Subject: Air-powered gripper for lifting axle shafts

We machine flanged axle shafts and move them between cells with a hand-guided manipulator. We need a pneumatic lifting gripper that takes a shaft standing on the floor, lifts it upright and can swivel it a quarter turn to lie flat, in about 3 seconds. We expect to order five a year for our plants.

The heaviest shaft weighs 40 kg and stands 435 mm high on a 304 mm flange. It may be held only on its finished 84 mm shank, between 125 and 195 mm above its foot, and must not be marked. Its centre of gravity is 120 mm above the foot. Shafts arrive oily, so please hold at least twice the load. Leave 50 mm free on each side of the shank when open, as operators steer by eye. We move 400 shafts a day, 250 days a year, for ten years.

The manipulator ends in an upright ISO 9409-1-125-6-M10 flange. It supplies filtered air at 6 to 8 bar and no electricity. It sends an air signal when the load is set down, and can wait for one before lifting. The gripper may weigh 60 kg, and must pass an aisle 1,150 mm wide.

Both hands must be on the controls while it grips, spaced as in ISO 13851. A shaft must stay held if the air fails, and nobody may be able to release one that is hanging.

We hope to pay about 14,000 euros each. We assume you have the usual machine, sheet-metal and welding shops, with outside suppliers for castings, mouldings, printed parts, gears and coatings.

**Design reasoning**

**What the shaft asks**

The load is 40 × 9.81 = 392 N. On an oily shank I assume a friction of 0.2, so the grip must slip at no less than 784 N. I grip 150 mm above the floor. The centre of gravity then hangs 30 mm below the grip, which matters once the shaft is turned flat.

**Decisions**

1. **Two prism jaws, not flat ones.** Flat jaws pushed by 1,870 N each would slip at 2 × 0.2 × 1,870 = 748 N, which is too little, and they don't centre the shaft. Two 90° prisms touch the shank on four faces: 4 × 0.2 × 1,870 / √2 = 1,060 N. The four pads are 40 mm high, so they fit the permitted band of 70 mm. They are TPU, so that no steel touches the shank. A rubber foot on a post under the back stop sets their height by landing on the shaft's flange. It is 30 mm wide, so that it can't drop into a 20 mm bolt hole.

2. **A 63 mm cylinder for each jaw.** At 6 bar it gives 0.6 × π × 63² / 4 = 1,870 N. A 50 mm bore gives 1,180 N and slips at 670 N, so it fails. The stroke is 100 mm, with 14 mm kept in reserve when the shank is gripped. Open, the pads stand 61 mm clear of the shank on each side; an 80 mm stroke would leave 41. I choose compact cylinders, 149 mm long. Standard profile cylinders are about 70 mm longer each and would widen the housing.

3. **Racks and a pinion keep the jaws together.** Without them, the jaw with less drag would arrive first and push the shaft aside. One large cylinder driving both jaws through the gear would load the teeth at every grip. With two cylinders the gear carries only their difference while the shaft is upright. Lying flat, the shaft and both jaws, about 54 kg, also hang on it with 530 N. If one jaw is blocked, the 24-tooth, module 2 pinion carries 1,870 N × 24 mm = 45 N m, and its bush 3,740 / (28 × 20) = 7 MPa.

4. **One size 35 roller rail.** The grip lies 245 mm in front of the rail and the cylinder 95 behind it. That gives 1,870 × 0.34 = 640 N m of yaw, and up to 320 N m of pitch. I estimate the carriage's static rating at 1,400 N m, so safety is about 1.5. That is low, and a load hangs on it. Each jaw needs a second carriage, and the pair must be worked out for a blocked jaw too. It lengthens the housing by over 100 mm and uses most of the aisle room. I fix the jaw pressure at 6 bar with a regulator.

5. **Welded steel arms.** Ten a year don't pay for a casting pattern or forging die. A solid 40 × 25 boom runs forward, an upright drops to grip height and a reach carries the jaw bar. At the carriage plate's edge the boom sees 1,870 N × 195 mm / 6,667 mm³ = 55 MPa in bending; its open weld bevels add about a tenth. The grip lies 140 mm lower and also twists it with 262 N m, about 45 MPa of shear. The welds limit life, not the bar.

6. **An aluminium housing.** Top plate, rear plate, end plates and ring hold about 3.4 million mm³. In steel they would add about 17 kg and bring the gripper to about 63 kg. Top and rear plates are pocketed where nothing is screwed on. A 2 mm sheet shell closes the floor and part of the front.

7. **A third identical cylinder for the swivel.** Lying flat, the load is 170 mm from the swivel axis: 392 × 0.17 = 67 N m. A hollow rotary actuator of that torque would be a costly single item. The cylinder pushes a crank of 72 mm radius, and its 100 mm stroke makes exactly the quarter turn. Its lever is 58 mm at the flat end, so it gives 109 N m. A 50 mm bore would give 69, with nothing left for friction. A sealed slewing bearing, 65 × 135 × 22, carries the head.

8. **Hoses through the middle.** One 8 mm and three 4 mm hoses pass the hub and the pinion's 17 mm hollow axle. There they only twist through 90° and can't snag. In front of the axle they bend down and are tied, clear of the two lugs, which close to 4 mm apart.

9. **Safety by air logic.**
   - Piloted check valves at all six cylinder ports trap the air if supply fails. The two on the jaws' clamping sides have no manual release, as a screwdriver on one would let a hanging shaft go.
   - The "gripped" signal needs an empty rod side, jaws at the shank's size and 5.5 bar. Only then may the manipulator lift.
   - Two clamp buttons work in series, with 262 mm between their pressing faces.
   - The two release buttons get air only from the "load set down" signal.

**Making five a year**

- Laser-cut: carrier plate, ring, edge strip, jaw bars, lugs, and the folded shell, back stop and valve rail. No tooling.
- Milled: top and rear plates, pads, buffers and rack guides. Tapped holes in long edges are drilled in jigs.
- Sawn and welded: arms, handle and console. The welds in the boom's bevels are ground flush, so the carriage screws' heads lie flat.
- Turned: hub, crank boss, swivel post, landing post, axle. The pinion is hobbed, the racks are milled.
- Printed in PA12: control box and lid. A mould would never pay back.
- Bought: guide, cylinders, bearing, valves, fittings, grips.

**Putting it together**

1. Weld hub and crank boss to the carrier plate, then machine the flange seat. Weld arms, lugs, handle and console. Coat them.
2. Screw the bearing to the hub. Fit pinion, ring and swivel post to the rear plate, and bolt it to the bearing.
3. Hang the swivel cylinder; set its rod end until the head is level.
4. Mount jaw cylinders and rack guides.
5. Build the top plate with rail, carriages, arms and lugs. Slide it in from the front so that the racks mesh. Dowel it and couple the rods.
6. Add end plates, console, valves and hoses. Set the position sensor, then fit shell, edge strip and the back stop with its landing foot, and lead the red hose out through the floor.
7. Set throttles and bumper.

For service, the red hose through the floor is unplugged, the back stop comes off, and the shell drops off downward. Throttles and manual releases of the jaw cylinders are reached through 10 mm holes in the floor and top plate. The jaws are first opened with air, which empties the clamping sides; the manual releases then empty the rod sides.

**Check against the order**

- 40 kg at twice the load: not shown until the friction is measured; at the assumed 0.2 it is 2.7 times at 6 bar, 2.5 at the 5.5 bar that lifting needs. Whatever weight rests on the landing foot while the jaws close stays on the pads, so the grip allows at most 970 − 784 = 186 N on it. The pads' height allows less, 100 N. Even then the friction must reach 0.2 × 884 / 970 = 0.18; if an oily shank gives less, the pads or the bore must change.
- Grip only in the permitted band: still open. It holds only while the landing foot rests on the shaft's flange with at most 100 N, the operator's push included. Unloaded, it sets the pads 130 to 170 mm above the floor. Without this stop, the pads would leave the band if the gripper came more than 5 mm too low. I estimate that under 100 N the back stop bends by 3 mm and the rubber gives 1, which leaves 1 of those 5 mm. Under 186 N they would give 6 to 7 mm, and the pads would leave the band. Nothing in the gripper limits this push, and the give has to be measured. I took the flange as 26 mm thick, to be confirmed; from 25 to 51 mm the pads stay in the band. Nothing prevents a grip more than 25 mm too high, so the operator must lower until the foot lands. That isn't enough: the foot needs a valve that passes the clamp buttons' air only once it has landed, and with no more than 100 N on it. Its design has to be worked out. No marks: to be tested.
- 50 mm free each side: met, 61 mm.
- Quarter turn: torque not yet shown. The load takes 67 of the 109 N m; the head's own imbalance and the friction must fit in the other 42, to be worked out with the second carriages and the brake. The 3 seconds are set by throttles, to be tested.
- Flange and air only: met, with six 11 mm holes on a 125 mm circle, an 80 mm spigot and a 10 mm pin; all cylinders, valves and sensors work on air.
- Aisle 1,150 mm: not yet shown. As drawn it is 1,006 mm over handle and grips, but the second carriages make it over 1,106, to be worked out.
- 60 kg: open until the brake is chosen. The pieces add up to about 46 kg, which is over my own 40 kg budget. The second carriages add over 3 kg, and the longer housing and the brake come on top, to be worked out.
- Button spacing: met against one hand, by a thin 262 mm against 260; missed against hand and elbow of the same arm, which asks for a wider spacing or a shield. Buttons in series don't notice one that is tied down, so I claim the spacing only. The clamp buttons need a shield against the elbow, and a two-hand valve that passes air only if both are pressed within 0.5 s. The shield's shape, which must still let the thumbs in, and the valve's room and hoses have to be worked out.
- Held on air failure: provided for, to be tested with a dummy shaft.
- No release while hanging: to be tested for the buttons. After an air failure or a stop, a screwdriver can't let the shaft go either: of the jaws' check valves, only those on the rod sides have manual releases, and those sides are empty while the jaws hold.
- Freeing a caught hand without air: missed. Nothing then opens the jaws, and a way that doesn't also let a hanging shaft go has to be worked out.
- Not yet in the model below: the second carriages and longer housing, the swivel brake, the clamp buttons' shield and two-hand valve, the landing foot's valve, and the way to free a hand. All of them must be in it before I release it for building.
- One million grips: to be tested. I estimate 1.5 million for the arm welds, and ask for a crack check every year. A weld sum that includes the boom's twist must confirm this before release.
- 14,000 euros: not costed; quotes must be in before release. Three equal cylinders, laser-cut plates and the absence of moulds serve it.

Weak spots still to be cured: the guide's low static safety; and if one jaw alone hits something solid, the gear adds the other cylinder's force and its carriage goes past its rating. The rail must be inspected after such a knock. Trapped air is also a spring. A 400 N push on a handle, half a metre out, adds 200 N m to the load's 67; that asks about 15 bar of a cylinder sold for 10, and the head gives way. The handles are only for guiding, but someone will lean on one. The head needs a spring-set brake, released by the swivel buttons' air, that holds the head's own imbalance and at least 67 + 400 × 0.55 = 287 N m, as the longer housing puts the handles 50 mm further out; its room and weight have to be worked out.

design.py (build123d, millimetres) builds the pieces and their assembly, and ends with product, the parts list, where each made piece names the folder of its shop programs. Part 1 of 3:

FILE: design.py
"""Pneumatic shaft lifting gripper: two synchronised prism jaws in a head that swivels on its carrier plate."""
from math import acos, cos, hypot, pi, radians, sin, sqrt, tan

from build123d import *


# Places are measured from the middle of the housing's top front edge: x along it, y to the back, z up.
HOME = Vector(0, 0, 374)
UP, DOWN, FRONT, BACK, LEFT, RIGHT = (0, 0, 1), (0, 0, -1), (0, -1, 0), (0, 1, 0), (-1, 0, 0), (1, 0, 0)
SIDES = (-1, 1)
LEAD_IN = 0.5
EDGE_BREAK = 0.3  # on the shell, and milled on the plates that are too long to tumble
PITCH = {3: 0.5, 4: 0.7, 5: 0.8, 6: 1.0, 8: 1.25, 10: 1.5, 12: 1.75}
CLEAR = {4: 4.5, 5: 5.5, 6: 6.6, 8: 9, 10: 11}
WIDE = {4: 5, 5: 6, 6: 7}  # clearance across a bend
DOWEL, DOWEL_L, PRESS = 6, 20, 0.03
DOWEL_SLOT = (DOWEL + 2, DOWEL + 0.05)  # a pair's second dowel stands in a slot that points at the first, and only sets the angle
PORT, PORT_PITCH, PORT_L = 9.728, 0.907, 6  # G1/8

# Housing
LENGTH, HEIGHT = 700, 168
DEPTH = 252
SHEET, SHEET_R = 2, 2
TOP_T, REAR_T, END_T = 15, 12, 8
END_X = LENGTH / 2 - SHEET  # outer face of an end plate
INNER_X, REAR_Y, FLOOR_Z = END_X - END_T, DEPTH - REAR_T, SHEET - HEIGHT
WINDOW_X, STEP_X, STEP_Z, SILL_Z, GAP_X = 285, 315, -68, -98, 117
RETURN_Y = 28  # the shell's flange round each end
EAR_SCREW_X, EDGE_Z = 318, -TOP_T / 2
RETURN_SCREWS = [(19, EDGE_Z), (19, -128)]
STRIP_H, STRIP_T, STRIP_SINK = 18, 4, 9
STRIP_SCREW_X = [88 * k for k in range(-3, 4)]
SEAM_Y = REAR_Y + REAR_T / 2
TOP_SCREW_X = [s * x for s in SIDES for x in (50, 90, 245, 310)]
TOP_DOWEL_X = [-170, 170]
TOP_END_Y, REAR_END_Z = [45, 125, 205], [-35, -95, -155]  # screws of the end plates
FLOOR_REAR_X, FLOOR_END_Y, FLOOR_RAIL_X = [-240, -140, 140, 240], [50, 205], [-150, 150]
POCKET_DEPTH, POCKET_R = 12, 12
POCKETS = [(x, y, length, w) for x, length in ((-190, 250), (0, 110), (190, 250)) for y, w in ((46, 48), (176, 112))]  # x, y, length, width
REAR_POCKETS, REAR_POCKET, REAR_POCKET_DEPTH = [(-185, -91), (185, -91)], (122, 110), 8
ACCESS_D = 10  # a screwdriver reaches each throttle and manual release from outside
BACKSTOP_SCREW_X = [-51, -17, 17, 51]
FLOOR_HOSE, FLOOR_HOSE_D, FLOOR_HOSE_CLEAR = (24, 229), 10, 16

# Swivel
AXIS_Z, SWIVEL = -HEIGHT / 2, 90
RING_D, RING_T, RING_BORE, RING_SEAT = 320, 8, 102, 135.05  # thickness, bore and seat
ARCH_R, ARCH_Z, ARCH_FOOT = 62, 76, 80  # centre and sill of the arch, above the axis
SIGHT_D, SIGHT_HOLES = 26, [(-83, 104), (83, 104)]
RING_DOWEL_X = [-82, 82]
RING_WINDOW_R, RING_WINDOW_X, RING_WINDOW_H = 145, 97, 130  # lightening
SLEW_D, SLEW_SPLIT, SLEW_BORE, SLEW_W, SLEW_STEP = 135, 100, 65, 20, 2  # slewing ring 65 x 135 x 22, 8 x M8 in each ring
SLEW_Y = DEPTH + RING_T - SLEW_STEP
OUTER_PCD, INNER_PCD = 120, 80
HUB_Y = SLEW_Y + SLEW_STEP + SLEW_W
HUB_D, HUB_FLANGE, NECK_D, HUB_L, HUB_BORE, HUB_TAIL, SPIGOT_L = 96, 18, 70, 50, 56, 64, 5
HUB_WINDOW, HUB_WINDOW_Z = (44, 22, 6), 31
CARRIER_Y, CARRIER_T = HUB_Y + HUB_L, 10
CARRIER_R, CARRIER_W, CARRIER_TOP, CARRIER_CORNER = 78, 120, 154, 40
# Tool side of the flange ISO 9409-1-125-6-M10: six clearance holes, an 80 h6 spigot and a 10 mm pin
CARRIER_PCD, CARRIER_SEAT, CARRIER_SEAT_DEPTH, CARRIER_PIN, CARRIER_PIN_ANGLE, CENTRING_D, CENTRING_BORE = 125, 76, 3, 10, 270, 80, 68
WELD_GAP = 0.3  # round a spigot in a laser-cut hole
GRAB_D, GRAB_WALL, GRAB_Z, GRAB_X, GRAB_R, GRAB_TAIL = 25, 3, 18, (150, -275), 50, 50
GRAB_Y, GRAB_BOLT_X, GRAB_HOLE = CARRIER_Y + CARRIER_T + GRAB_D / 2, [0, 44], 10.5
CORE_D, CORE_X = 18, (-40, GRAB_X[0] - 15)  # solid bar in the grab rail, which its bolts go into
CONNECTOR_X, CONNECTOR_Z, CONNECTOR_SIZE, CONNECTOR_SCREW_X = 10, 58, (68, 18, 24), [-28, 28]
CONNECTOR_PORTS = {"black": (-12, 4), "yellow": (-2, 4), "red": (7, 4), "blue": (18, 8)}  # x, hose
CONNECTOR_PORT_OUT = 16

# Swivel drive: a third cylinder, hinged on the rear plate, pushes on a crank of the carrier plate; its stroke makes the quarter turn
SWING_Y, POST_X, POST_Z = 306, 284, -60
CRANK_R, CRANK_ANGLE, CRANK_LUG = 72, 29, 22
CRANK_D, CRANK_SPIGOT, CRANK_SPIGOT_L, CRANK_BORE, CRANK_CBORE, CRANK_GRIP = 28, 22, 8, 10.2, 17, 15
CRANK_MOUTH = CRANK_BORE + 0.2  # only broken, so that the rod end's ball bears on its whole face
ROD_END_D, ROD_END_W, ROD_END_L, BALL_D, BALL_W = 28, 10.5, 48, 19, 14  # rod end ISO 12240-4, M10
EYE_L, EYE_PLATE, EYE_SINK, EYE_W, EYE_R, EYE_FLOAT = 32, 11, 6, 40, 16, 0.3  # rear eye ISO 15552 MP4
PIVOT_D, PIVOT_L, PIVOT_THREAD, PIVOT_THREAD_L = 16, 55, 12, 18  # shoulder screw ISO 7379
POST_D, POST_FLANGE, POST_FLANGE_T, POST_PCD, POST_PILOT, POST_PILOT_L = 28, 60, 8, 46, 16, 4
SWING_LEVELS = {"pilot": 8, "branch": 18, "feed": 28}  # sockets of a swivel check valve

# Guide: roller rail size 35, M8 at 40 pitch, with flanged carriages 118 long, 4 x M10 on 62 x 82.
# Clamping asks 640 N m of yaw and 320 of pitch of a carriage, two thirds of its static rating.
RAIL_Y, RAIL_L, RAIL_W, RAIL_H, RAIL_GROOVE = 95, 570, 34, 31, 2
RAIL_PLAY = 0.2  # across the groove; the rail is set straight in it, and its screws hold it
RAIL_Z, RAIL_SEAT = RAIL_GROOVE - TOP_T, (RAIL_L + 18, RAIL_W + RAIL_PLAY, 8.5)
RAIL_SCREW_X, RAIL_SINK = [40 * k + 20 for k in range(-7, 7)], 12
CARRIAGE_X, CARRIAGE_L, CARRIAGE_W, CARRIAGE_H, CARRIAGE_FLANGE = 78, 80, 100, 48, 12
CARRIAGE_HOLES = [(x, y) for y in (-41, 41) for x in (-31, 31)]
CAP_L, WIPER_L = 16, 3
BUFFER_X, BUFFER_SIZE, BUFFER_SCREW_X, BUFFER_CBORE, BUFFER_SINK = 311, (50, 60, 27), 13, 10, 7  # keeps an uncoupled carriage on the rail

# Jaw drive: compact cylinders to ISO 21287, racks and pinion
STROKE, SHUT = 100, 14  # SHUT: the travel left when the pads lie on the shank
BORE, BAR, CYL_SIDE, CYL_L, CYL_CAP, CYL_HOLES, CYL_PORT = 63, 6, 75.5, 149, 14.5, 56.5, 8
ROD_D, ROD_OUT, PISTON_L = 16, 8, 20
CYL_Z, CYL_Y = {-1: -54, 1: -126}, 190  # the left cylinder lies above the pinion, the right one below
SLOT_OFF, SLOT_NECK, SLOT_W, SLOT_LIP, SLOT_DEPTH = 14, 4.4, 6.4, 1.5, 4.5  # sensor slots beside the ports
FOOT_T, FOOT_R, FOOT_LEG, FOOT_FLANGE, FOOT_HOLE = 4, 4, 33, 34, 23
LUG_X, LUG_T, LUG_Y, LUG_EYE, LUG_REBATE = 16, 15, 105, 16, 3
LUG_SPOT_D, LUG_EYE_T = 27, 13.5  # the eye is spot-faced to this thickness, so that the coupling floats on any rolled plate
COUPLING_D, COUPLING_T, COUPLING_NECK, COUPLING_BORE, COUPLING_FLOAT = 24, 4, 14.5, 10.2, 0.4
ROD_X = LUG_X + LUG_T + COUPLING_T
CYL_X = ROD_X - SHUT + STROKE + ROD_OUT
MODULE, TEETH, BACKLASH, GEAR_W, GEAR_Y = 2, 24, 0.15, 20, 210
PITCH_R = MODULE * TEETH / 2
RACK_H, RACK_TEETH, RACK_SCREW = 20, 22, 8
RACK_L, RACK_X, RACK_BACK = RACK_TEETH * MODULE * pi, LUG_X + LUG_REBATE, PITCH_R - MODULE + RACK_H
# With one jaw blocked the pinion's bush bears 3740 N, or 7 MPa. Its axle lies on the swivel axis, and leads the hoses through the gear.
BUSH_D, BUSH_OUT, END_FLOAT = 28, 32, 0.2  # wrapped bush ISO 3547
AXLE_SEAT, AXLE_PITCH, AXLE_BORE, AXLE_HEAD, AXLE_HEAD_T, AXLE_FLATS, AXLE_WASHER = 24, 1.5, 17, 36, 4, 32, 4
GUIDE_X, GUIDE_SIZE, GUIDE_SCREW_X, GUIDE_PLAY = 21, (26, 14, REAR_Y - GEAR_Y), [-7, 7], 0.05
GUIDE_OFF = RACK_BACK + GUIDE_PLAY + GUIDE_SIZE[1] / 2

# Arms: fillets with a 4 mm throat; the solid boom is welded to its plate in bevels and ground flush, so the screw heads lie flat.
# A grip bends boom, upright, reach and lug foot by 48 to 55 MPa. It also twists the upright, which a solid head and a cap keep in shape.
TUBE_W, TUBE_H, TUBE_WALL, TUBE_R, UPRIGHT_W, SKEW = 40, 25, 4, 5, 45, 9
PLATE_T, PLATE_HOLE, VENT_D = 10, 10.5, 8  # close holes, so that the screws also bear in shear
PLATE_Z = RAIL_Z - CARRIAGE_H - PLATE_T  # underside of the arm plate
LUG_FOOT_W, LUG_FOOT_T, LUG_FOOT_Y, LUG_FOOT_END = 40, 20, 110, 120
UPRIGHT_Y, UPRIGHT_L, BOOM_L, REACH_L = -4, 169, 105, 171
UPRIGHT_HEAD_L, UPRIGHT_SPIGOT_L = 40, 3  # the head's spigot backs a butt weld that is ground flush
BOOM_BORE, BEVEL, BEVEL_FROM, BEVEL_OUT = 12, 6, 52, 2  # the bore vents the upright
REACH_Y = UPRIGHT_Y - TUBE_H
GRIP_Y, GRIP_Z, SHANK_D = -150, -224, 84
JAW_X, JAW_T = 65, 8  # inner face of the jaw bar
PAD_L, PAD_W, PAD_H, PAD_GAP, PAD_LIP, PAD_CHANNEL, PAD_R = 48, 48, 40, 48, 5.5, 10, 1.5
PAD_SCREW_Y, PAD_CBORE, PAD_SINK, PAD_SLEEVE, PAD_WASHER = [15, 39], 13, 6, 8, 1.6  # the screws tighten on washers and steel sleeves
KEY_Y, KEY_L, KEY_W, KEY_H, KEY_SEAT = 27, 28, 10, 8, 3  # a parallel key DIN 6885 takes each pad's spreading force
KEY_SLOT, PAD_KEY_DEPTH = (KEY_L + 0.2, KEY_W), KEY_H - KEY_SEAT + 0.3
PAD_SLEEVE_L, PAD_HOLE = PAD_W - PAD_CHANNEL - PAD_SINK, PAD_SLEEVE + 0.1
PAD_BEVEL = SHANK_D / sqrt(2) - (JAW_X - PAD_W) - PAD_GAP / 2  # two pads make a 90 degree prism
UPRIGHT_X = JAW_X + UPRIGHT_W / 2
BOOM_X = CARRIAGE_X + (RAIL_Y + CARRIAGE_HOLES[0][1] - UPRIGHT_Y) * tan(radians(SKEW))
REACH_STEP = 2  # room for the weld on the upright's corner
REACH_X = JAW_X + UPRIGHT_W - REACH_STEP - TUBE_W / 2 / cos(radians(SKEW))
REACH_CAP = (8, 22)
BACKSTOP_T, BACKSTOP_R, BACKSTOP_Y, BACKSTOP_D, BACKSTOP_NECK = 8, 12, -76, 72, 56
BACKSTOP_W, BACKSTOP_LEG_Y, BACKSTOP_Z = 136, 200, -262
BACKSTOP_TAPER = (170, 70)  # the foot narrows between these depths
BUMPER_D, BUMPER_L, BUMPER_STUD, BUMPER_OUT = 20, 30, 18, 1.5  # screwed out until the shank stands in the prisms' middle, and locked
LANDING_D, LANDING_L, LANDING_STUD, LANDING_POST_D = 30, 15, 20, 20  # height stop: a rubber foot, wider than the bolt holes of the shaft's flange
LANDING_Y, LANDING_Z = -18, -348  # it lands on the flange when the pads stand 130 to 170 above the floor

# Handles and console
HANDLE_Y, HANDLE_Z, HANDLE_D, HANDLE_WALL = 125, -102, 30, 2
HANDLE_L = 170
MOUNT_W, MOUNT_TOP, FLANGE_T, FLANGE_H = 100, -72, 6, 88
MOUNT_SCREWS = [(HANDLE_Y + y, HANDLE_Z + z) for y in (-25, 25) for z in (-16, 16)]
BRACKET_T, BRACKET_R, BRACKET_CORNER, BRACKET_Z, BRACKET_SEAT = 6, 10, 6, -162, 60
BRACKET_Y, BRACKET_W, BRACKET_EAR, BRACKET_NOTCH_Z = 160, 160, 28, -122
BRACKET_SCREWS = [(BRACKET_Y + s * (BRACKET_W / 2 - 12), z) for s in SIDES for z in (-88, -114)]
BOX_L, BOX_W, BOX_H, BOX_WALL, LID_T = 72, 362, 38, 3, 4
CONSOLE_X, CONSOLE_Y, CONSOLE_Z, CONSOLE_TILT = 420, 60 + BOX_W / 2, -153, 57
CONSOLE = Plane((CONSOLE_X, CONSOLE_Y, CONSOLE_Z), RIGHT, UP).rotated((0, -CONSOLE_TILT, 0))
BOX_SCREWS, BOX_BOSS, BOX_TAB = [(14, -141), (14, -21), (14, 139)], 13, (54, 24)  # the last screw is the tab's
LID_SCREWS = [(6, 0), (BOX_L - 6, 0)] + [(30, s * (BOX_W / 2 - 6)) for s in SIDES]
BUTTON_Z, BUTTON_D, BUTTON_BODY, BUTTON_PORT = 20, 16, 22, 7
CLAMP_Y, RELEASE_Y, STOP_Y, SWIVEL_BUTTON_Y = 140, 165, -65, [70, 100]  # clamp and release are pairs, a button for each hand as in ISO 13851
STOP_LEVELS, STOP_STACK = [5.5, 15, 24.5], 35  # outlets of the stop valve
BOX_HOSES = {"release": (-119, BUTTON_Z + BUTTON_PORT), "clamp": (-110, BUTTON_Z + BUTTON_PORT), "black": (STOP_Y - BUTTON_PORT, BUTTON_Z),
             "dump": (STOP_Y + BUTTON_PORT, BUTTON_Z), "raise": (SWIVEL_BUTTON_Y[0] + BUTTON_PORT, BUTTON_Z),
             "lower": (SWIVEL_BUTTON_Y[1] + BUTTON_PORT, BUTTON_Z), "red": (RELEASE_Y, BUTTON_Z + BUTTON_PORT)}
SIGNAL_Y, SIGNAL_Z, SIGNAL_D, SIGNAL_CLEAR = [125, 160], -142, 16, 22  # hose holes
BAR_D, BAR_WALL, BAR_ALONG, GRIP_L, GRIP_BORE = 22, 2, 46, 102, 96
GRIP_FROM = BOX_W / 2 + 2

# Valves
VALVE_RAIL_Y, VALVE_RAIL_TOP, VALVE_RAIL_MID, VALVE_RAIL_LIP = 103, -124, (120, -112), 27
VALVE_RAIL_SCREW_Y, VALVE_RAIL_SCREW_Z = 86, [-134, -151]
VALVE_X, VALVE_Z, VALVE_SIZE, VALVE_SCREWS = -200, -145, (120, 34, 26), [(-50, 8), (50, 8)]
VALVE_A, VALVE_B, VALVE_P, VALVE_PILOTS = (-25, -9), (15, 7), (7, 13), [(-12, 6), (-12, 19)]
MANIFOLD_LEVELS, OUTLET = [19, 33, 47, 61], 15
THROTTLE_LEVEL, PILOT_LEVEL = 9, 19.5
DUMP_L, DUMP_PILOT, REGULATOR_L, SHUTTLE_L, SHUTTLE_SIDE = 30, (18, 22), 42, 26, 12
ELBOW_LEVEL, ELBOW_L = 34, 20  # the regulator's swivel elbow looks to the back, so that the supply hose bends away from the lugs
SENSOR_SIZE, SENSOR_PORT, SENSOR_LEVEL = (24, 10, 14), 6, 8.5
SEQUENCE_X, SEQUENCE_Z, SEQUENCE_SCREW_X, SEQUENCE_T = 10, -134, [-6, 8], 16
CLINCH_HOLE, TIE_X, TIE_Z, TIE_HOLE, TIE_W, TIE_T = 5.4, [70, 180], (-145, -155), 5, 3.6, 1.2
SEQUENCE_IN, SEQUENCE_OUT_X, SEQUENCE_OUT_L = (-13, 22), [34, 44], 16
INDICATOR_X, INDICATOR_Y, INDICATOR_Z, INDICATOR_TAB, INDICATOR_HOLE, INDICATOR_DROP = -20, 32, -88, 20, 10.5, 13


# Features

def on_circle(radius, angles, z=0):
    return [(radius * cos(radians(a)), z + radius * sin(radians(a))) for a in angles]


OUTER_BOLTS = on_circle(OUTER_PCD / 2, range(0, 360, 45))
INNER_BOLTS = on_circle(INNER_PCD / 2, range(0, 360, 45))
POST_BOLTS = on_circle(POST_PCD / 2, range(45, 360, 90))
CRANK, CARRIER_DOWEL = *on_circle(CRANK_R, [CRANK_ANGLE]), *on_circle(CARRIER_PCD / 2, [CARRIER_PIN_ANGLE])
CARRIER_BOLTS = on_circle(CARRIER_PCD / 2, range(0, 360, 60))
FOOT_BOLTS = [(s * x, CYL_Z[s] + k * CYL_HOLES / 2) for s in SIDES for x in (CYL_X - FOOT_HOLE, CYL_X + CYL_L + FOOT_HOLE) for k in SIDES]
GUIDE_BOLTS = [(s * GUIDE_X + x, AXIS_Z + s * GUIDE_OFF) for s in SIDES for x in GUIDE_SCREW_X]
ACCESS = {s: [(s * (CYL_X + x), CYL_Y) for x in (CYL_PORT, CYL_L - CYL_PORT)] for s in SIDES}
FLOOR_SCREWS = ([(x, SEAM_Y) for x in FLOOR_REAR_X] + [(s * (END_X - END_T / 2), y) for s in SIDES for y in FLOOR_END_Y]
                + [(x, VALVE_RAIL_SCREW_Y) for x in FLOOR_RAIL_X])
BASE = (Align.CENTER, Align.CENTER, Align.MIN)


def peg(at, way, d, length, mode=Mode.ADD):
    with Locations(Plane(at, z_dir=way)):
        Cylinder(d / 2, length, align=BASE, mode=mode)


def drill(at, way, d, depth):
    peg(at, way, d, depth, Mode.SUBTRACT)


def sink(at, way, d, to):
    """A 90 degree countersink or lead-in, from diameter d at the face down to the hole."""
    with Locations(Plane(at, z_dir=way)):
        Cone(d / 2, to / 2, (d - to) / 2, align=BASE, mode=Mode.SUBTRACT)


def seat(at, way, d, depth):
    drill(at, way, d, depth)
    sink(at, way, d + 2 * LEAD_IN, d)


def dowel_seats(hole, slot, depth):
    """The reamed hole and the slot for a pair of dowels along x, with their lead-ins at z = 0."""
    seat((*hole, 0), UP, DOWEL, depth)
    with BuildSketch() as way, Locations(slot):
        SlotOverall(*DOWEL_SLOT)
    extrude(way.sketch, depth, mode=Mode.SUBTRACT)
    with BuildSketch() as mouth, Locations(slot):
        SlotOverall(*[size + 2 * LEAD_IN for size in DOWEL_SLOT])
    extrude(mouth.sketch, LEAD_IN, taper=45, mode=Mode.SUBTRACT)


def tap(at, way, d, depth):
    """A blind thread, with its core hole three pitches deeper."""
    drill(at, way, d, depth)
    drill(at, way, d - PITCH[d], depth + 3 * PITCH[d])


def holes(d, points):
    with Locations(*points):
        Circle(d / 2, mode=Mode.SUBTRACT)


def outline(*points):
    return Polygon(*points, align=None)


def both_sides(*half):
    """An outline that is symmetric about its y axis."""
    return outline(*half, *[(-x, y) for x, y in reversed(half) if x])


def corners(sketch, *points):
    return [v for v in sketch.vertices() if any(hypot(v.X - x, v.Y - y) < 0.01 for x, y in points)]


def contour(start, steps, hollow=False):
    """(radius, z) along a row of (diameter, length) steps, with a lead-in on every edge that stands out."""
    out, z, way = [], start, -1 if hollow else 1
    for k, (d, length) in enumerate(steps):
        for near, at, into in ((k - 1, z, 1), (k + 1, z + length, -1)):
            rise = way * (d - steps[near][0]) / 2 if 0 <= near < len(steps) else 2 * LEAD_IN
            edge = min(LEAD_IN, rise)
            out += [(d / 2 - way * edge, at), (d / 2, at + into * edge)][::into] if edge > 0.3 else [(d / 2, at)]
        z += length
    return [p for p, q in zip(out, [None] + out) if p != q]


def turned(start, outside, inside=None):
    """The half section of a turned piece, to be revolved about z."""
    rim = contour(start, outside)
    core = contour(start, inside, hollow=True) if inside else [(0, start), (0, rim[-1][1])]
    with BuildSketch(Plane.XZ) as half:
        outline(*rim, *reversed(core))
    return half.sketch


def folded(plane, line, t, r):
    """The section of bent sheet: line is its inside, t lies to the right of it, r is the inner radius."""
    with BuildSketch(plane) as section:
        with BuildLine():
            FilletPolyline(*line, radius=r)
            offset(amount=t, side=Side.RIGHT)
        make_face()
    return section.sketch


def angle_section(plane, legs, t, r):
    """Two legs along the plane's axes, with the outer corner at its origin."""
    with BuildSketch(plane) as section:
        outline((0, 0), (legs[0], 0), (legs[0], t), (t, t), (t, legs[1]), (0, legs[1]))
        fillet(corners(section, (t, t)), r)
        fillet(corners(section, (0, 0)), r + t)
    return section.sketch


def tube_section(plane, width):
    with BuildSketch(plane) as section:
        RectangleRounded(width, TUBE_H, TUBE_R)
        RectangleRounded(width - 2 * TUBE_WALL, TUBE_H - 2 * TUBE_WALL, TUBE_R - TUBE_WALL, mode=Mode.SUBTRACT)
    return section.sketch


# Carrier side

def make_carrier_plate():
    with BuildPart() as plate:
        with BuildSketch() as face:
            Circle(CARRIER_R)
            Rectangle(CARRIER_W, CARRIER_TOP, align=(Align.CENTER, Align.MIN))
            fillet(face.vertices().group_by(Axis.Y)[-1], CARRIER_CORNER)
            with Locations(Location(CRANK, 180)):
                Circle(CRANK_LUG)
            fillet([v for v in face.vertices() if 1 < v.Y < CARRIER_R], CARRIER_T)
            holes(CLEAR[10], CARRIER_BOLTS + [(x, GRAB_Z - AXIS_Z) for x in GRAB_BOLT_X])
            holes(4, [(CONNECTOR_X + x, CONNECTOR_Z - AXIS_Z) for x in CONNECTOR_SCREW_X])
            holes(HUB_TAIL + WELD_GAP, [(0, 0)])
            holes(CRANK_SPIGOT + WELD_GAP, [CRANK])
        extrude(amount=CARRIER_T)
        seat((0, 0, 0), UP, CARRIER_SEAT, CARRIER_SEAT_DEPTH)
        seat((*CARRIER_DOWEL, 0), UP, CARRIER_PIN - PRESS, CARRIER_T)
    return plate.part


CENTRING_STEPS = [(CARRIER_SEAT + 0.08, CARRIER_SEAT_DEPTH), (CENTRING_D - 0.01, SPIGOT_L)]
CENTRING_L = CARRIER_SEAT_DEPTH + SPIGOT_L


def make_centring_ring():
    with BuildPart() as ring:
        revolve(turned(0, CENTRING_STEPS, [(CENTRING_BORE, CENTRING_L)]), Axis.Z)
    return ring.part


CRANK_Y = SWING_Y + BALL_W / 2
CRANK_STEPS = [(CRANK_D, CARRIER_Y - CRANK_Y), (CRANK_SPIGOT, CRANK_SPIGOT_L)]
CRANK_L = CARRIER_Y - CRANK_Y + CRANK_SPIGOT_L
CRANK_SINK = CRANK_L - CRANK_GRIP  # the screw's head lies under the flange face


def make_crank_boss():
    with BuildPart() as boss:
        revolve(turned(0, CRANK_STEPS), Axis.Z)
        seat((0, 0, CRANK_L), DOWN, CRANK_CBORE, CRANK_SINK)
        seat((0, 0, CRANK_GRIP), DOWN, CRANK_BORE, CRANK_GRIP)
        sink((0, 0, 0), UP, CRANK_MOUTH, CRANK_BORE)
    return boss.part


HUB_STEPS = [(SLEW_BORE - 0.04, SPIGOT_L), (HUB_D, HUB_FLANGE), (NECK_D, HUB_L - HUB_FLANGE), (HUB_TAIL, SPIGOT_L)]


def make_hub():
    with BuildPart() as hub:
        revolve(turned(-SPIGOT_L, HUB_STEPS, [(HUB_BORE, HUB_L + 2 * SPIGOT_L)]), Axis.Z)
        for x, y in INNER_BOLTS:
            drill((x, y, 0), UP, 8, HUB_FLANGE)
        with BuildSketch(Plane.XZ), Locations((0, HUB_WINDOW_Z)):
            RectangleRounded(*HUB_WINDOW)  # the hoses enter here
        extrude(amount=NECK_D, mode=Mode.SUBTRACT)
    return hub.part


def make_grab_rail():
    with BuildPart() as rail:
        with BuildLine() as path:
            FilletPolyline((GRAB_X[0], 0), (GRAB_X[1] - GRAB_R, 0), (GRAB_X[1] - GRAB_R, GRAB_R + GRAB_TAIL), radius=GRAB_R)
        with BuildSketch(Plane.YZ.offset(GRAB_X[0])):
            Circle(GRAB_D / 2)
            holes(GRAB_D - 2 * GRAB_WALL, [(0, 0)])
        sweep(path=path.line)
        for x in GRAB_BOLT_X:
            drill((x, 0, 0), FRONT, GRAB_HOLE, GRAB_D)
    return rail.part


def make_rail_core():
    with BuildPart() as core:
        peg((CORE_X[0], 0, 0), RIGHT, CORE_D, CORE_X[1] - CORE_X[0])
        for x in GRAB_BOLT_X:
            drill((x, -CORE_D / 2, 0), BACK, 10, CORE_D)
    return core.part


# Head

def make_ring():
    with BuildPart() as ring:
        with BuildSketch():
            Circle(RING_D / 2)
            holes(RING_BORE, [(0, 0)])
            holes(SIGHT_D, SIGHT_HOLES)
            holes(CLEAR[8], OUTER_BOLTS)
        extrude(amount=RING_T)
        with BuildSketch() as arch:
            with Locations((0, ARCH_Z)):
                Circle(ARCH_R)
            with Locations((0, ARCH_FOOT)):
                Rectangle(RING_D, RING_D, align=(Align.CENTER, Align.MAX), mode=Mode.SUBTRACT)
            fillet([v for v in arch.vertices() if abs(v.Y - ARCH_FOOT) < 0.01], 4)
        extrude(amount=RING_T, mode=Mode.SUBTRACT)
        with BuildSketch() as window:
            Circle(RING_WINDOW_R)
            with Locations((RING_WINDOW_X, 0)):
                Rectangle(RING_D, RING_WINDOW_H, align=(Align.MIN, Align.CENTER), mode=Mode.INTERSECT)
            fillet([v for v in window.vertices() if abs(v.Y) > 1], RING_T)
            mirror(about=Plane.YZ)
        extrude(amount=RING_T, mode=Mode.SUBTRACT)
        seat((0, 0, 0), UP, RING_SEAT, SLEW_STEP)
        dowel_seats(*[(x, 0) for x in RING_DOWEL_X], RING_T)
    return ring.part


POST_L = SWING_Y - EYE_W / 2 - DEPTH
POST_SEAT = PIVOT_L - EYE_W - EYE_FLOAT  # the shoulder screw tightens on the floor of this bore
POST_STEPS = [(POST_PILOT - 0.02, POST_PILOT_L), (POST_FLANGE, POST_FLANGE_T), (POST_D, POST_L - POST_FLANGE_T)]
POST_CORE, POST_THREAD = 10.2, PIVOT_THREAD_L + 3
POST_BORES = [(POST_CORE, POST_PILOT_L + POST_L - POST_SEAT), (PIVOT_D, POST_SEAT)]


def make_swivel_post():
    with BuildPart() as post:
        revolve(turned(-POST_PILOT_L, POST_STEPS, POST_BORES), Axis.Z)
        drill((0, 0, POST_L - POST_SEAT), DOWN, PIVOT_THREAD, POST_THREAD)
        for x, y in POST_BOLTS:
            drill((x, y, 0), UP, CLEAR[8], POST_FLANGE_T)
    return post.part


EDGE_THREAD, DOWEL_DEPTH = 13, 12
REAR_THREADS = {8: FOOT_BOLTS + [(POST_X + x, POST_Z + z) for x, z in POST_BOLTS], 5: GUIDE_BOLTS}
REAR_EDGE_TAPS = ([((x, -TOP_T, REAR_T / 2), FRONT, 5) for x in TOP_SCREW_X]
                  + [((s * INNER_X, z, REAR_T / 2), (-s, 0, 0), 5) for s in SIDES for z in REAR_END_Z]
                  + [((x, FLOOR_Z, REAR_T / 2), BACK, 4) for x in FLOOR_REAR_X]
                  + [((x, FLOOR_Z, REAR_T / 2), BACK, 6) for x in BACKSTOP_SCREW_X])


def make_rear_plate():
    with BuildPart() as plate:
        with BuildSketch():
            both_sides((INNER_X, FLOOR_Z), (INNER_X, -TOP_T))
            holes(CLEAR[8], [(x, AXIS_Z + z) for x, z in OUTER_BOLTS])
            for d, points in REAR_THREADS.items():
                holes(d, points)
        extrude(amount=REAR_T)
        with BuildSketch(), Locations(*REAR_POCKETS):
            RectangleRounded(*REAR_POCKET, POCKET_R)
        extrude(amount=REAR_POCKET_DEPTH, mode=Mode.SUBTRACT)
        seat((POST_X, POST_Z, 0), UP, POST_PILOT, POST_PILOT_L + 1)
        seat((0, AXIS_Z, REAR_T), DOWN, AXLE_SEAT, REAR_T)
        for x in RING_DOWEL_X:
            seat((x, AXIS_Z, 0), UP, DOWEL - PRESS, REAR_T)
        for x in TOP_DOWEL_X:
            drill((x, -TOP_T, REAR_T / 2), FRONT, DOWEL - PRESS, DOWEL_DEPTH)
        for at, way, d in REAR_EDGE_TAPS:
            tap(at, way, d, EDGE_THREAD)
    return plate.part


TOP_EDGE_TAPS = ([((x, STRIP_T, TOP_T / 2), BACK, 4) for x in STRIP_SCREW_X]
                 + [((s * EAR_SCREW_X, SHEET, TOP_T / 2), BACK, 5) for s in SIDES]
                 + [((s * INNER_X, y, TOP_T / 2), (-s, 0, 0), 5) for s in SIDES for y in TOP_END_Y])
BUFFER_INNER, BUFFER_OUTER = [[(s * (BUFFER_X + e * BUFFER_SCREW_X), RAIL_Y) for s in SIDES] for e in SIDES]  # screwed from above, and from below


def make_top_plate():
    with BuildPart() as plate:
        with BuildSketch() as face:
            both_sides((WINDOW_X + 1, STRIP_T), (WINDOW_X + 9, SHEET), (INNER_X, SHEET), (INNER_X, DEPTH))  # stepped back for the edge strip
            holes(8, [(x, RAIL_Y) for x in RAIL_SCREW_X])
            holes(5, BUFFER_OUTER)
            holes(CLEAR[5], [(x, SEAM_Y) for x in TOP_SCREW_X] + BUFFER_INNER)
            holes(ACCESS_D, ACCESS[1])
        extrude(amount=TOP_T)
        with BuildSketch(), Locations((0, RAIL_Y)):
            RectangleRounded(*RAIL_SEAT)
        extrude(amount=RAIL_GROOVE, mode=Mode.SUBTRACT)
        chamfer(plate.edges(Select.LAST).group_by(Axis.Z)[0], LEAD_IN)
        with BuildSketch():
            for x, y, length, width in POCKETS:
                with Locations((x, y)):
                    RectangleRounded(length, width, POCKET_R)
        extrude(amount=POCKET_DEPTH, mode=Mode.SUBTRACT)
        dowel_seats(*[(x, SEAM_Y) for x in TOP_DOWEL_X], TOP_T)
        for at, way, d in TOP_EDGE_TAPS:
            tap(at, way, d, EDGE_THREAD)
    return plate.part


END_SCREWS = [(y, EDGE_Z) for y in TOP_END_Y] + [(SEAM_Y, z) for z in REAR_END_Z]
END_THREADS = RETURN_SCREWS + [(VALVE_RAIL_SCREW_Y, z) for z in VALVE_RAIL_SCREW_Z]
END_EDGE_TAPS = [((y, FLOOR_Z, END_T / 2), BACK, 4) for y in FLOOR_END_Y]


def make_end_plate(mount=MOUNT_SCREWS, hoses=()):
    with BuildPart() as plate:
        with BuildSketch():
            outline((SHEET + SHEET_R, FLOOR_Z), (DEPTH, FLOOR_Z), (DEPTH, 0), (SHEET + SHEET_R, 0))
            holes(CLEAR[5], END_SCREWS)
            holes(CLEAR[6], mount)
            holes(5, END_THREADS)
        extrude(amount=END_T)
        for y, z in hoses:
            drill((y, z, 0), UP, SIGNAL_CLEAR, END_T)
        for at, way, d in END_EDGE_TAPS:
            tap(at, way, d, EDGE_THREAD)
    return plate.part


SIGNAL_HOLES = [(y, SIGNAL_Z) for y in SIGNAL_Y]


def make_console_end_plate():
    return make_end_plate(BRACKET_SCREWS, SIGNAL_HOLES)


def make_edge_strip():
    with BuildPart() as strip:
        with BuildSketch(), Locations((0, -STRIP_H / 2)):
            Rectangle(2 * WINDOW_X - 1, STRIP_H)
        extrude(amount=STRIP_T)
        for x in STRIP_SCREW_X:
            drill((x, EDGE_Z, 0), UP, CLEAR[4], STRIP_T)
            sink((x, EDGE_Z, STRIP_T), DOWN, STRIP_SINK, CLEAR[4])
    return strip.part


BEND = SHEET + SHEET_R  # outer radius of the thin sheet's bends
RELIEF = 1
WALL_X, WALL_Z = LENGTH / 2 - BEND, BEND - HEIGHT  # where the front wall's flat ends
WINDOW_EDGE = [(WINDOW_X, 0), (WINDOW_X, STEP_Z), (STEP_X, STEP_Z), (STEP_X, SILL_Z), (GAP_X, SILL_Z)]
SILL_R = 4  # the free corner of the sill
FLOOR_EDGE = [(0, BEND + 2 * RELIEF), (GAP_X, BEND + 2 * RELIEF), (GAP_X, BEND), (WALL_X - RELIEF, BEND), (WALL_X - RELIEF, BEND + RELIEF),
              (LENGTH / 2, BEND + RELIEF), (LENGTH / 2, DEPTH), (0, DEPTH)]


def make_shell():
    with BuildPart() as shell:
        with BuildSketch(Plane.XY.offset(-HEIGHT)):
            outline(*FLOOR_EDGE)
        extrude(amount=SHEET)
        extrude(angle_section(Plane((GAP_X, 0, -HEIGHT), BACK, RIGHT), (BEND + RELIEF, BEND + RELIEF), SHEET, SHEET_R), WALL_X - RELIEF - GAP_X, RIGHT)
        with BuildSketch(Plane.XZ) as wall:
            outline(*WINDOW_EDGE, (GAP_X, WALL_Z + RELIEF), (WALL_X, WALL_Z + RELIEF), (WALL_X, 0))
            fillet(corners(wall, WINDOW_EDGE[-1]), SILL_R)
        extrude(amount=SHEET, dir=BACK)
        extrude(angle_section(Plane((LENGTH / 2, 0, 0), BACK, UP), (RETURN_Y, BEND + RELIEF), SHEET, SHEET_R), -WALL_Z - RELIEF, DOWN)
        bends = shell.faces().filter_by(GeomType.CYLINDER).filter_by(lambda f: not f.axis_of_rotation.is_parallel(Axis.Y))
        rim = shell.edges().filter_by(lambda e: e.length > BEND and e.center().X > 0 and e not in bends.edges())
        chamfer(rim, EDGE_BREAK)  # brushed at the bench on both faces of the blank, before it is bent
        drill((EAR_SCREW_X, 0, EDGE_Z), BACK, CLEAR[5], SHEET)
        for y, z in RETURN_SCREWS:
            drill((END_X, y, z), RIGHT, WIDE[5], SHEET)
        mirror(about=Plane.YZ)
        for x, y in FLOOR_SCREWS:
            drill((x, y, -HEIGHT), UP, WIDE[4], SHEET)
        for x in BACKSTOP_SCREW_X:
            drill((x, SEAM_Y, -HEIGHT), UP, WIDE[6], SHEET)
        drill((*FLOOR_HOSE, -HEIGHT), UP, FLOOR_HOSE_D, SHEET)
        for x, y in ACCESS[-1]:
            drill((x, y, -HEIGHT), UP, ACCESS_D, SHEET)
    return shell.part


BUFFER_THREAD = 17


def make_rail_buffer():
    with BuildPart() as buffer:
        with BuildSketch():
            RectangleRounded(*BUFFER_SIZE[:2], 3)
        extrude(amount=BUFFER_SIZE[2])
        with Locations((BUFFER_SCREW_X, 0, BUFFER_SIZE[2])):
            CounterBoreHole(CLEAR[5] / 2, BUFFER_CBORE / 2, BUFFER_SINK)
        tap((-BUFFER_SCREW_X, 0, 0), UP, 5, BUFFER_THREAD)
    return buffer.part


FOOT_W = CYL_HOLES + 20
FOOT_AXIS = REAR_Y - CYL_Y - CYL_HOLES / 2  # the cylinder's screws above the rear plate


def make_cylinder_foot():
    with BuildPart() as foot:
        extrude(angle_section(Plane.XZ, (FOOT_FLANGE, FOOT_LEG), FOOT_T, FOOT_R), FOOT_W / 2, both=True)
        for s in SIDES:
            drill((FOOT_HOLE, s * CYL_HOLES / 2, 0), UP, CLEAR[8], FOOT_T)
            drill((0, s * CYL_HOLES / 2, FOOT_AXIS), RIGHT, CLEAR[8], FOOT_T)
    return foot.part


SPACER_L = REAR_Y - GEAR_Y - GEAR_W - END_FLOAT
AXLE_TIP = AXLE_HEAD_T + END_FLOAT
AXLE_STEPS = [(AXLE_HEAD, AXLE_HEAD_T), (BUSH_D - 0.04, GEAR_W + 2 * END_FLOAT), (AXLE_SEAT - 0.02, SPACER_L + REAR_T - 1.5), (AXLE_SEAT - 2.4, 3), (AXLE_SEAT, 17)]
AXLE_L = sum(length for _, length in AXLE_STEPS)


def make_pinion_axle():
    with BuildPart() as axle:
        revolve(turned(-AXLE_TIP, AXLE_STEPS, [(AXLE_BORE, AXLE_L)]), Axis.Z)
        with Locations(*[(0, s * (AXLE_FLATS + AXLE_HEAD) / 2, -AXLE_TIP) for s in SIDES]):
            Box(AXLE_HEAD, AXLE_HEAD, AXLE_HEAD_T, align=BASE, mode=Mode.SUBTRACT)  # spanner flats
    return axle.part


PINION_BORES = [(BUSH_OUT, GEAR_W)]


def make_pinion():
    base, root, tip = PITCH_R * cos(radians(20)), PITCH_R - 1.25 * MODULE, PITCH_R + MODULE
    involute = lambda r: tan(acos(base / r)) - acos(base / r)
    half = lambda r: (pi * MODULE / 2 - BACKLASH) / 2 / PITCH_R + involute(PITCH_R) - involute(max(r, base))
    radii = [base + (tip - base) * (k / 5) ** 1.5 for k in range(6)]
    flank = [(r * cos(half(r)), r * sin(half(r))) for r in radii]
    with BuildSketch() as tooth:
        with BuildLine():
            Line(((root - 1) * cos(half(base)), (root - 1) * sin(half(base))), flank[0])
            Spline(*flank)
            mirror(about=Plane.XZ)
            ThreePointArc(flank[-1], (tip, 0), (flank[-1][0], -flank[-1][1]))
            Line(*[((root - 1) * cos(half(base)), s * (root - 1) * sin(half(base))) for s in SIDES])
        make_face()
    with BuildPart() as pinion:
        with BuildSketch():
            Circle(root)
            with PolarLocations(0, TEETH):
                add(tooth.sketch)
        extrude(amount=GEAR_W)
        revolve(turned(0, [(2 * tip + 4, GEAR_W)], PINION_BORES), Axis.Z, mode=Mode.INTERSECT)
    return pinion.part


SPACER_D, SPACER_BORE = AXLE_HEAD, AXLE_SEAT + 0.1


def make_bearing_spacer():
    with BuildPart() as spacer:
        revolve(turned(0, [(SPACER_D, SPACER_L)], [(SPACER_BORE, SPACER_L)]), Axis.Z)
    return spacer.part


def make_rack_guide():
    with BuildPart() as guide:
        with BuildSketch():
            RectangleRounded(*GUIDE_SIZE[:2], 2)
            holes(CLEAR[5], [(x, 0) for x in GUIDE_SCREW_X])
        extrude(amount=GUIDE_SIZE[2])
    return guide.part


WEB_X = INNER_X - BEND
WEB_EDGE = [(WEB_X, WALL_Z + SHEET + RELIEF), (WEB_X, VALVE_RAIL_TOP), (VALVE_RAIL_MID[0], VALVE_RAIL_TOP), VALVE_RAIL_MID]
WEB_SCREWS = [(VALVE_X + x, VALVE_Z + z) for x, z in VALVE_SCREWS] + [(SEQUENCE_X + x, SEQUENCE_Z) for x in SEQUENCE_SCREW_X]
TIE_HOLES = [(x, z) for x in TIE_X for z in (TIE_Z[0] + TIE_T / 2, TIE_Z[1] - TIE_T / 2)]
TAB_L = VALVE_RAIL_Y - INDICATOR_Y + INDICATOR_TAB / 2


def make_valve_rail():
    low = WEB_EDGE[0][1]
    with BuildPart() as rail:
        with BuildSketch(Plane.XZ):
            both_sides(*WEB_EDGE)
            with Locations((INDICATOR_X, low)):
                Rectangle(INDICATOR_TAB, INDICATOR_Z - BEND - low, align=(Align.CENTER, Align.MIN))
            holes(CLEAR[4], WEB_SCREWS)
            holes(TIE_HOLE, TIE_HOLES)
        extrude(amount=SHEET)
        extrude(angle_section(Plane((0, 0, FLOOR_Z), FRONT, LEFT), (VALVE_RAIL_LIP, BEND + RELIEF), SHEET, SHEET_R), WEB_X - RELIEF, both=True)
        extrude(angle_section(Plane((INDICATOR_X, 0, INDICATOR_Z), FRONT, RIGHT), (TAB_L, BEND + RELIEF), SHEET, SHEET_R), INDICATOR_TAB / 2, both=True)
        for s in SIDES:
            extrude(angle_section(Plane((s * INNER_X, 0, low), FRONT, (0, 0, -s)), (VALVE_RAIL_LIP, BEND + RELIEF), SHEET, SHEET_R), VALVE_RAIL_TOP - low, UP)
            for z in VALVE_RAIL_SCREW_Z:
                drill((s * INNER_X, VALVE_RAIL_SCREW_Y - VALVE_RAIL_Y, z), (-s, 0, 0), WIDE[5], SHEET)
        for x in FLOOR_RAIL_X:
            drill((x, VALVE_RAIL_SCREW_Y - VALVE_RAIL_Y, FLOOR_Z), UP, CLINCH_HOLE, SHEET)
        drill((INDICATOR_X, INDICATOR_Y - VALVE_RAIL_Y, INDICATOR_Z), DOWN, INDICATOR_HOLE, SHEET)
    return rail.part


BACKSTOP_BEND = BACKSTOP_T + BACKSTOP_R
BACKSTOP_H, BACKSTOP_HEEL = -HEIGHT - BACKSTOP_Z, BACKSTOP_LEG_Y + BACKSTOP_T
BACKSTOP_FOOT = [(BACKSTOP_NECK / 2, BACKSTOP_TAPER[1]), (BACKSTOP_W / 2, BACKSTOP_TAPER[0])]
BACKSTOP_UP, BACKSTOP_CHIN = GRIP_Z - BACKSTOP_Z, BACKSTOP_BEND + 2  # centre and lower edge of the round head


def make_back_stop():
    with BuildPart() as stop:
        for corner, along, normal, legs, width in (
                ((0, BACKSTOP_Y, 0), BACK, RIGHT, (BACKSTOP_TAPER[1] - BACKSTOP_Y, BACKSTOP_UP), BACKSTOP_NECK),
                ((0, BACKSTOP_HEEL, 0), FRONT, LEFT, (BACKSTOP_HEEL - BACKSTOP_TAPER[0], BACKSTOP_H / 2), BACKSTOP_W),
                ((0, BACKSTOP_LEG_Y, BACKSTOP_H), BACK, LEFT, (DEPTH - BACKSTOP_LEG_Y, BACKSTOP_H / 2), BACKSTOP_W)):
            extrude(angle_section(Plane(corner, along, normal), legs, BACKSTOP_T, BACKSTOP_R), width / 2, both=True)
        with BuildSketch():
            both_sides(*BACKSTOP_FOOT)
        extrude(amount=BACKSTOP_T)
        with BuildSketch(Plane.XZ.offset(-BACKSTOP_Y)):
            with Locations((0, BACKSTOP_UP)):
                Circle(BACKSTOP_D / 2)
            with Locations((0, BACKSTOP_CHIN)):
                Rectangle(BACKSTOP_D, BACKSTOP_D, align=(Align.CENTER, Align.MAX), mode=Mode.SUBTRACT)
        extrude(amount=BACKSTOP_T, dir=BACK)
        drill((0, BACKSTOP_Y, BACKSTOP_UP), BACK, 6, BACKSTOP_T)
        drill((0, LANDING_Y, 0), UP, CLEAR[8], BACKSTOP_T)
        for x in BACKSTOP_SCREW_X:
            drill((x, SEAM_Y, BACKSTOP_H), DOWN, WIDE[6], BACKSTOP_T)
        drill((*FLOOR_HOSE, BACKSTOP_H), DOWN, FLOOR_HOSE_CLEAR, BACKSTOP_T)
    return stop.part


LANDING_POST_L, LANDING_THREAD = BACKSTOP_Z - LANDING_Z - LANDING_L, 22


def make_landing_post():
    with BuildPart() as post:
        revolve(turned(0, [(LANDING_POST_D, LANDING_POST_L)]), Axis.Z)
        tap((0, 0, 0), UP, 8, LANDING_THREAD)
        tap((0, 0, LANDING_POST_L), DOWN, 8, LANDING_THREAD)
    return post.part


def make_handle_flange():
    with BuildPart() as flange:
        with BuildSketch():
            with Locations((HANDLE_Y, MOUNT_TOP - FLANGE_H / 2)):
                RectangleRounded(MOUNT_W, FLANGE_H, 5)
            holes(HANDLE_D + 0.4, [(HANDLE_Y, HANDLE_Z)])
            holes(6, MOUNT_SCREWS)
        extrude(amount=FLANGE_T)
    return flange.part


def make_round_tube(d, wall, length):
    with BuildPart() as tube:
        Cylinder(d / 2, length, align=BASE)
        Hole(d / 2 - wall)
    return tube.part


def make_handle_tube():
    return make_round_tube(HANDLE_D, HANDLE_WALL, HANDLE_L)


BAR_L = 2 * (GRIP_FROM + GRIP_BORE)


def make_handlebar():
    return make_round_tube(BAR_D, BAR_WALL, BAR_L)


def console(x, y, z):
    return tuple(CONSOLE.from_local_coords((x, y, z)))


BRACKET_KNEE = CONSOLE_X - (CONSOLE_Z - BRACKET_Z) / tan(radians(CONSOLE_TILT))
BRACKET_NOTCH = (BRACKET_W - 2 * BRACKET_EAR, 2 * (MOUNT_TOP - BRACKET_NOTCH_Z), 2 * BRACKET_CORNER)


def make_console_bracket():
    inside = [(END_X + BRACKET_T, MOUNT_TOP), (END_X + BRACKET_T, BRACKET_Z), (BRACKET_KNEE, BRACKET_Z), console(BRACKET_SEAT, 0, 0)[::2]]
    with BuildPart() as bracket:
        extrude(folded(Plane.XZ.offset(-BRACKET_Y), inside, BRACKET_T, BRACKET_R), BRACKET_W / 2, both=True)
        fillet([e for e in bracket.edges() if abs(e.length - BRACKET_T) < 0.01], BRACKET_CORNER)
        with BuildSketch(Plane.YZ.offset(END_X)), Locations((BRACKET_Y, MOUNT_TOP)):
            RectangleRounded(*BRACKET_NOTCH)
        extrude(amount=BRACKET_T, mode=Mode.SUBTRACT)
        for y, z in BRACKET_SCREWS:
            drill((END_X, y, z), RIGHT, 6, BRACKET_T)
        for y, z in SIGNAL_HOLES:
            drill((END_X, y, z), RIGHT, SIGNAL_D, BRACKET_T)
        for x, y in BOX_SCREWS[:-1]:
            drill(console(x, y, 0), -CONSOLE.z_dir, CLEAR[5], BRACKET_T)
    return bracket.part


def make_box_tab():
    with BuildPart() as tab:
        with BuildSketch():
            with Locations((BRACKET_SEAT - BOX_TAB[0] / 2, 0)):
                RectangleRounded(*BOX_TAB, BRACKET_CORNER)
            holes(CLEAR[5], [(BOX_SCREWS[-1][0], 0)])
        extrude(amount=BRACKET_T)
    return tab.part


# Each button's place, and the side that its valve's inlet is on
BUTTONS = [(s * y, (0, 0, s)) for y in (CLAMP_Y, RELEASE_Y) for s in SIDES] + [(y, FRONT) for y in SWIVEL_BUTTON_Y]


def make_control_box():
    with BuildPart() as box:
        with BuildSketch(), Locations((BOX_L / 2, 0)):
            RectangleRounded(BOX_L, BOX_W, 3)
        extrude(amount=BOX_H)
        with BuildSketch(Plane.XY.offset(BOX_WALL)):
            with Locations((BOX_L / 2, 0)):
                Rectangle(BOX_L - 2 * BOX_WALL, BOX_W - 2 * BOX_WALL)
            with Locations(*LID_SCREWS):
                RectangleRounded(10, 10, 1.5, mode=Mode.SUBTRACT)
        extrude(amount=BOX_H, mode=Mode.SUBTRACT)
        for x, y in LID_SCREWS:
            drill((x, y, BOX_H), DOWN, 2.3, 11)
        for x, y in BOX_SCREWS:
            peg((x, y, 0), UP, 10, BOX_BOSS)
            drill((x, y, 0), UP, 3.3, BOX_BOSS)
        for y in [STOP_Y] + [y for y, _ in BUTTONS]:
            drill((BOX_L, y, BUTTON_Z), LEFT, BUTTON_D + 0.5, BOX_WALL)
        for y, z in BOX_HOSES.values():
            drill((0, y, z), RIGHT, 6, BOX_WALL)
    return box.part

def make_box_lid():
    with BuildPart() as lid:
        with BuildSketch(), Locations((BOX_L / 2, 0)):
            RectangleRounded(BOX_L, BOX_W, 3)
        extrude(amount=LID_T)
        fillet(lid.edges().group_by(Axis.Z)[-1], 1.5)
        with BuildSketch():
            with Locations((BOX_L / 2, 0)):
                Rectangle(BOX_L - 2 * BOX_WALL - 0.6, BOX_W - 24)  # pilot
            with Locations(*LID_SCREWS):
                Rectangle(12, 12, mode=Mode.SUBTRACT)
        extrude(amount=-1.5)
        with Locations(*[(x, y, LID_T) for x, y in LID_SCREWS]):
            CounterBoreHole(1.7, 3.1, LID_T / 2)
    return lid.part


# Jaws

def make_arm_plate():
    with BuildPart() as plate:
        with BuildSketch():
            Rectangle(CARRIAGE_L, CARRIAGE_W)
            holes(PLATE_HOLE, CARRIAGE_HOLES)
        extrude(amount=PLATE_T)
    return plate.part


def make_boom():
    with BuildPart() as boom:
        with BuildSketch(Plane.YZ.offset(BOOM_L)):
            Rectangle(TUBE_W, TUBE_H)
            holes(BOOM_BORE, [(0, 0)])
        extrude(amount=-BOOM_L - TUBE_W)
        split(bisect_by=Plane.YZ.rotated((0, 0, -SKEW)))
        for face in SIDES:  # weld bevels on both faces, so that one piece serves either jaw
            with BuildSketch(Plane((0, 0, face * TUBE_H / 2), RIGHT, (0, 0, -face))), Locations(*[(BOOM_L, s * (TUBE_W / 2 + BEVEL_OUT)) for s in SIDES]):
                SlotCenterToCenter(2 * (BOOM_L - BEVEL_FROM), 2 * (BEVEL + BEVEL_OUT))
            extrude(amount=BEVEL + BEVEL_OUT / 2, taper=45, mode=Mode.SUBTRACT)
    return boom.part


UPRIGHT_TUBE_L = UPRIGHT_L - UPRIGHT_HEAD_L
UPRIGHT_PLUG = (UPRIGHT_W - 2 * TUBE_WALL - 0.2, TUBE_H - 2 * TUBE_WALL - 0.2, 1.5)  # what goes into the tube's ends
BOOM_VENT, REACH_VENT = ((0, -TUBE_H / 2, TUBE_H / 2), BACK), ((0, TUBE_H / 2, PLATE_Z - UPRIGHT_HEAD_L - GRIP_Z), FRONT)
HEAD_VENT_L = UPRIGHT_SPIGOT_L + UPRIGHT_HEAD_L - (TUBE_H - BOOM_BORE) / 2


def make_upright_head():
    with BuildPart() as head:
        with BuildSketch():
            RectangleRounded(UPRIGHT_W, TUBE_H, TUBE_R)
        extrude(amount=UPRIGHT_HEAD_L)
        with BuildSketch(Plane.XY.offset(UPRIGHT_HEAD_L)):
            RectangleRounded(*UPRIGHT_PLUG)
        extrude(amount=UPRIGHT_SPIGOT_L)
        drill((0, 0, UPRIGHT_HEAD_L + UPRIGHT_SPIGOT_L), DOWN, BOOM_BORE, HEAD_VENT_L)
        drill(*BOOM_VENT, VENT_D, TUBE_H / 2)
    return head.part


def make_upright():
    with BuildPart() as upright:
        extrude(tube_section(Plane.XY, UPRIGHT_W), UPRIGHT_TUBE_L)
        drill(*REACH_VENT, VENT_D, TUBE_WALL)
    return upright.part


def make_upright_cap():
    with BuildPart() as cap:
        with BuildSketch():
            RectangleRounded(*UPRIGHT_PLUG)
            holes(VENT_D, [(0, 0)])  # drains the zinc bath
        extrude(amount=TUBE_WALL)
    return cap.part


REACH_CUT = REACH_X - JAW_X - JAW_T  # the side of the tube is milled away for the jaw bar


def make_reach():
    with BuildPart() as reach:
        extrude(tube_section(Plane.YZ.offset(-TUBE_W), TUBE_W), REACH_L + 2 * TUBE_W, RIGHT)
        split(bisect_by=Plane.YZ.rotated((0, 0, SKEW)))
        split(bisect_by=Plane.YZ.rotated((0, 0, SKEW)).offset(REACH_L * cos(radians(SKEW))), keep=Keep.BOTTOM)
        split(bisect_by=Plane.XZ.rotated((0, 0, SKEW)).offset(REACH_CUT), keep=Keep.BOTTOM)
    return reach.part


def make_reach_cap():
    with BuildPart() as cap:
        Box(*REACH_CAP, TUBE_WALL, align=BASE)
    return cap.part


JAW_SCREW_Y = [s * (PAD_GAP / 2 + y) for s in SIDES for y in PAD_SCREW_Y]
JAW_KEY_Y = [s * (PAD_GAP / 2 + KEY_Y) for s in SIDES]


def make_jaw_bar():
    half = PAD_GAP / 2 + PAD_L
    with BuildPart() as bar:
        with BuildSketch():
            RectangleRounded(2 * half, PAD_H, 2)
            Rectangle(REACH_Y - GRIP_Y, TUBE_H, align=(Align.MIN, Align.CENTER))
            holes(6, [(y, 0) for y in JAW_SCREW_Y])
        extrude(amount=JAW_T)
        with BuildSketch(), Locations(*[(y, 0) for y in JAW_KEY_Y]):
            SlotOverall(*KEY_SLOT, rotation=90)
        extrude(amount=KEY_SEAT, mode=Mode.SUBTRACT)
    return bar.part


def make_pad():
    with BuildPart() as pad:
        with BuildSketch(Plane.YZ) as side:
            outline((0, 0), (PAD_L, 0), (PAD_L, PAD_W), (PAD_BEVEL, PAD_W), (0, PAD_W - PAD_BEVEL))
            fillet(side.vertices(), PAD_R)
        extrude(amount=PAD_H / 2, both=True)
        with BuildSketch(), Locations((0, KEY_Y)):
            SlotOverall(*KEY_SLOT)
        extrude(amount=PAD_KEY_DEPTH, mode=Mode.SUBTRACT)
        with Locations((0, PAD_L / 2, PAD_W)):
            Box(PAD_H - 2 * PAD_LIP, PAD_L, 2 * PAD_CHANNEL, mode=Mode.SUBTRACT)
        with Locations(*[(0, y, PAD_W - PAD_CHANNEL) for y in PAD_SCREW_Y]):
            CounterBoreHole(PAD_HOLE / 2, PAD_CBORE / 2, PAD_SINK)
    return pad.part


LUG_FOOT_HOLES = [(CARRIAGE_X + x - LUG_X - LUG_T, RAIL_Y + y - LUG_FOOT_Y - LUG_FOOT_W / 2) for x, y in CARRIAGE_HOLES[2:]]
LUG_FOOT_L = LUG_FOOT_END - LUG_X - LUG_T


def make_lug_foot():
    with BuildPart() as foot:
        with BuildSketch():
            Rectangle(LUG_FOOT_L, LUG_FOOT_W, align=(Align.MIN, Align.CENTER))
            holes(CLEAR[10], LUG_FOOT_HOLES)
        extrude(amount=LUG_FOOT_T)
    return foot.part


LUG_TOP, LUG_LOW, LUG_BACK = PLATE_Z + 7 - AXIS_Z, PLATE_Z - LUG_FOOT_T - 5 - AXIS_Z, LUG_FOOT_Y + LUG_FOOT_W + 8  # lands for the foot's weld
LUG_END, LUG_NEAR = GEAR_Y + GEAR_W, PITCH_R + MODULE + 1
LUG_AXIS = {s: CYL_Z[s] - AXIS_Z for s in SIDES}
LUG_FAR = {s: LUG_AXIS[s] - s * 15 for s in SIDES}
LUG_OUTLINE = {  # depth, and height above the pinion's axis
    -1: [(LUG_Y, LUG_LOW), (LUG_BACK, LUG_LOW), (180, 14), (200, 14), (207, LUG_NEAR), (LUG_END, LUG_NEAR), (LUG_END, LUG_FAR[-1]), (170, LUG_FAR[-1]),
         (147, LUG_TOP), (LUG_Y, LUG_TOP)],
    1: [(LUG_Y, LUG_LOW), (150, LUG_FAR[1]), (LUG_END, LUG_FAR[1]), (LUG_END, -LUG_NEAR), (180, -LUG_NEAR), (LUG_BACK, -4), (LUG_BACK, LUG_TOP), (LUG_Y, LUG_TOP)]}
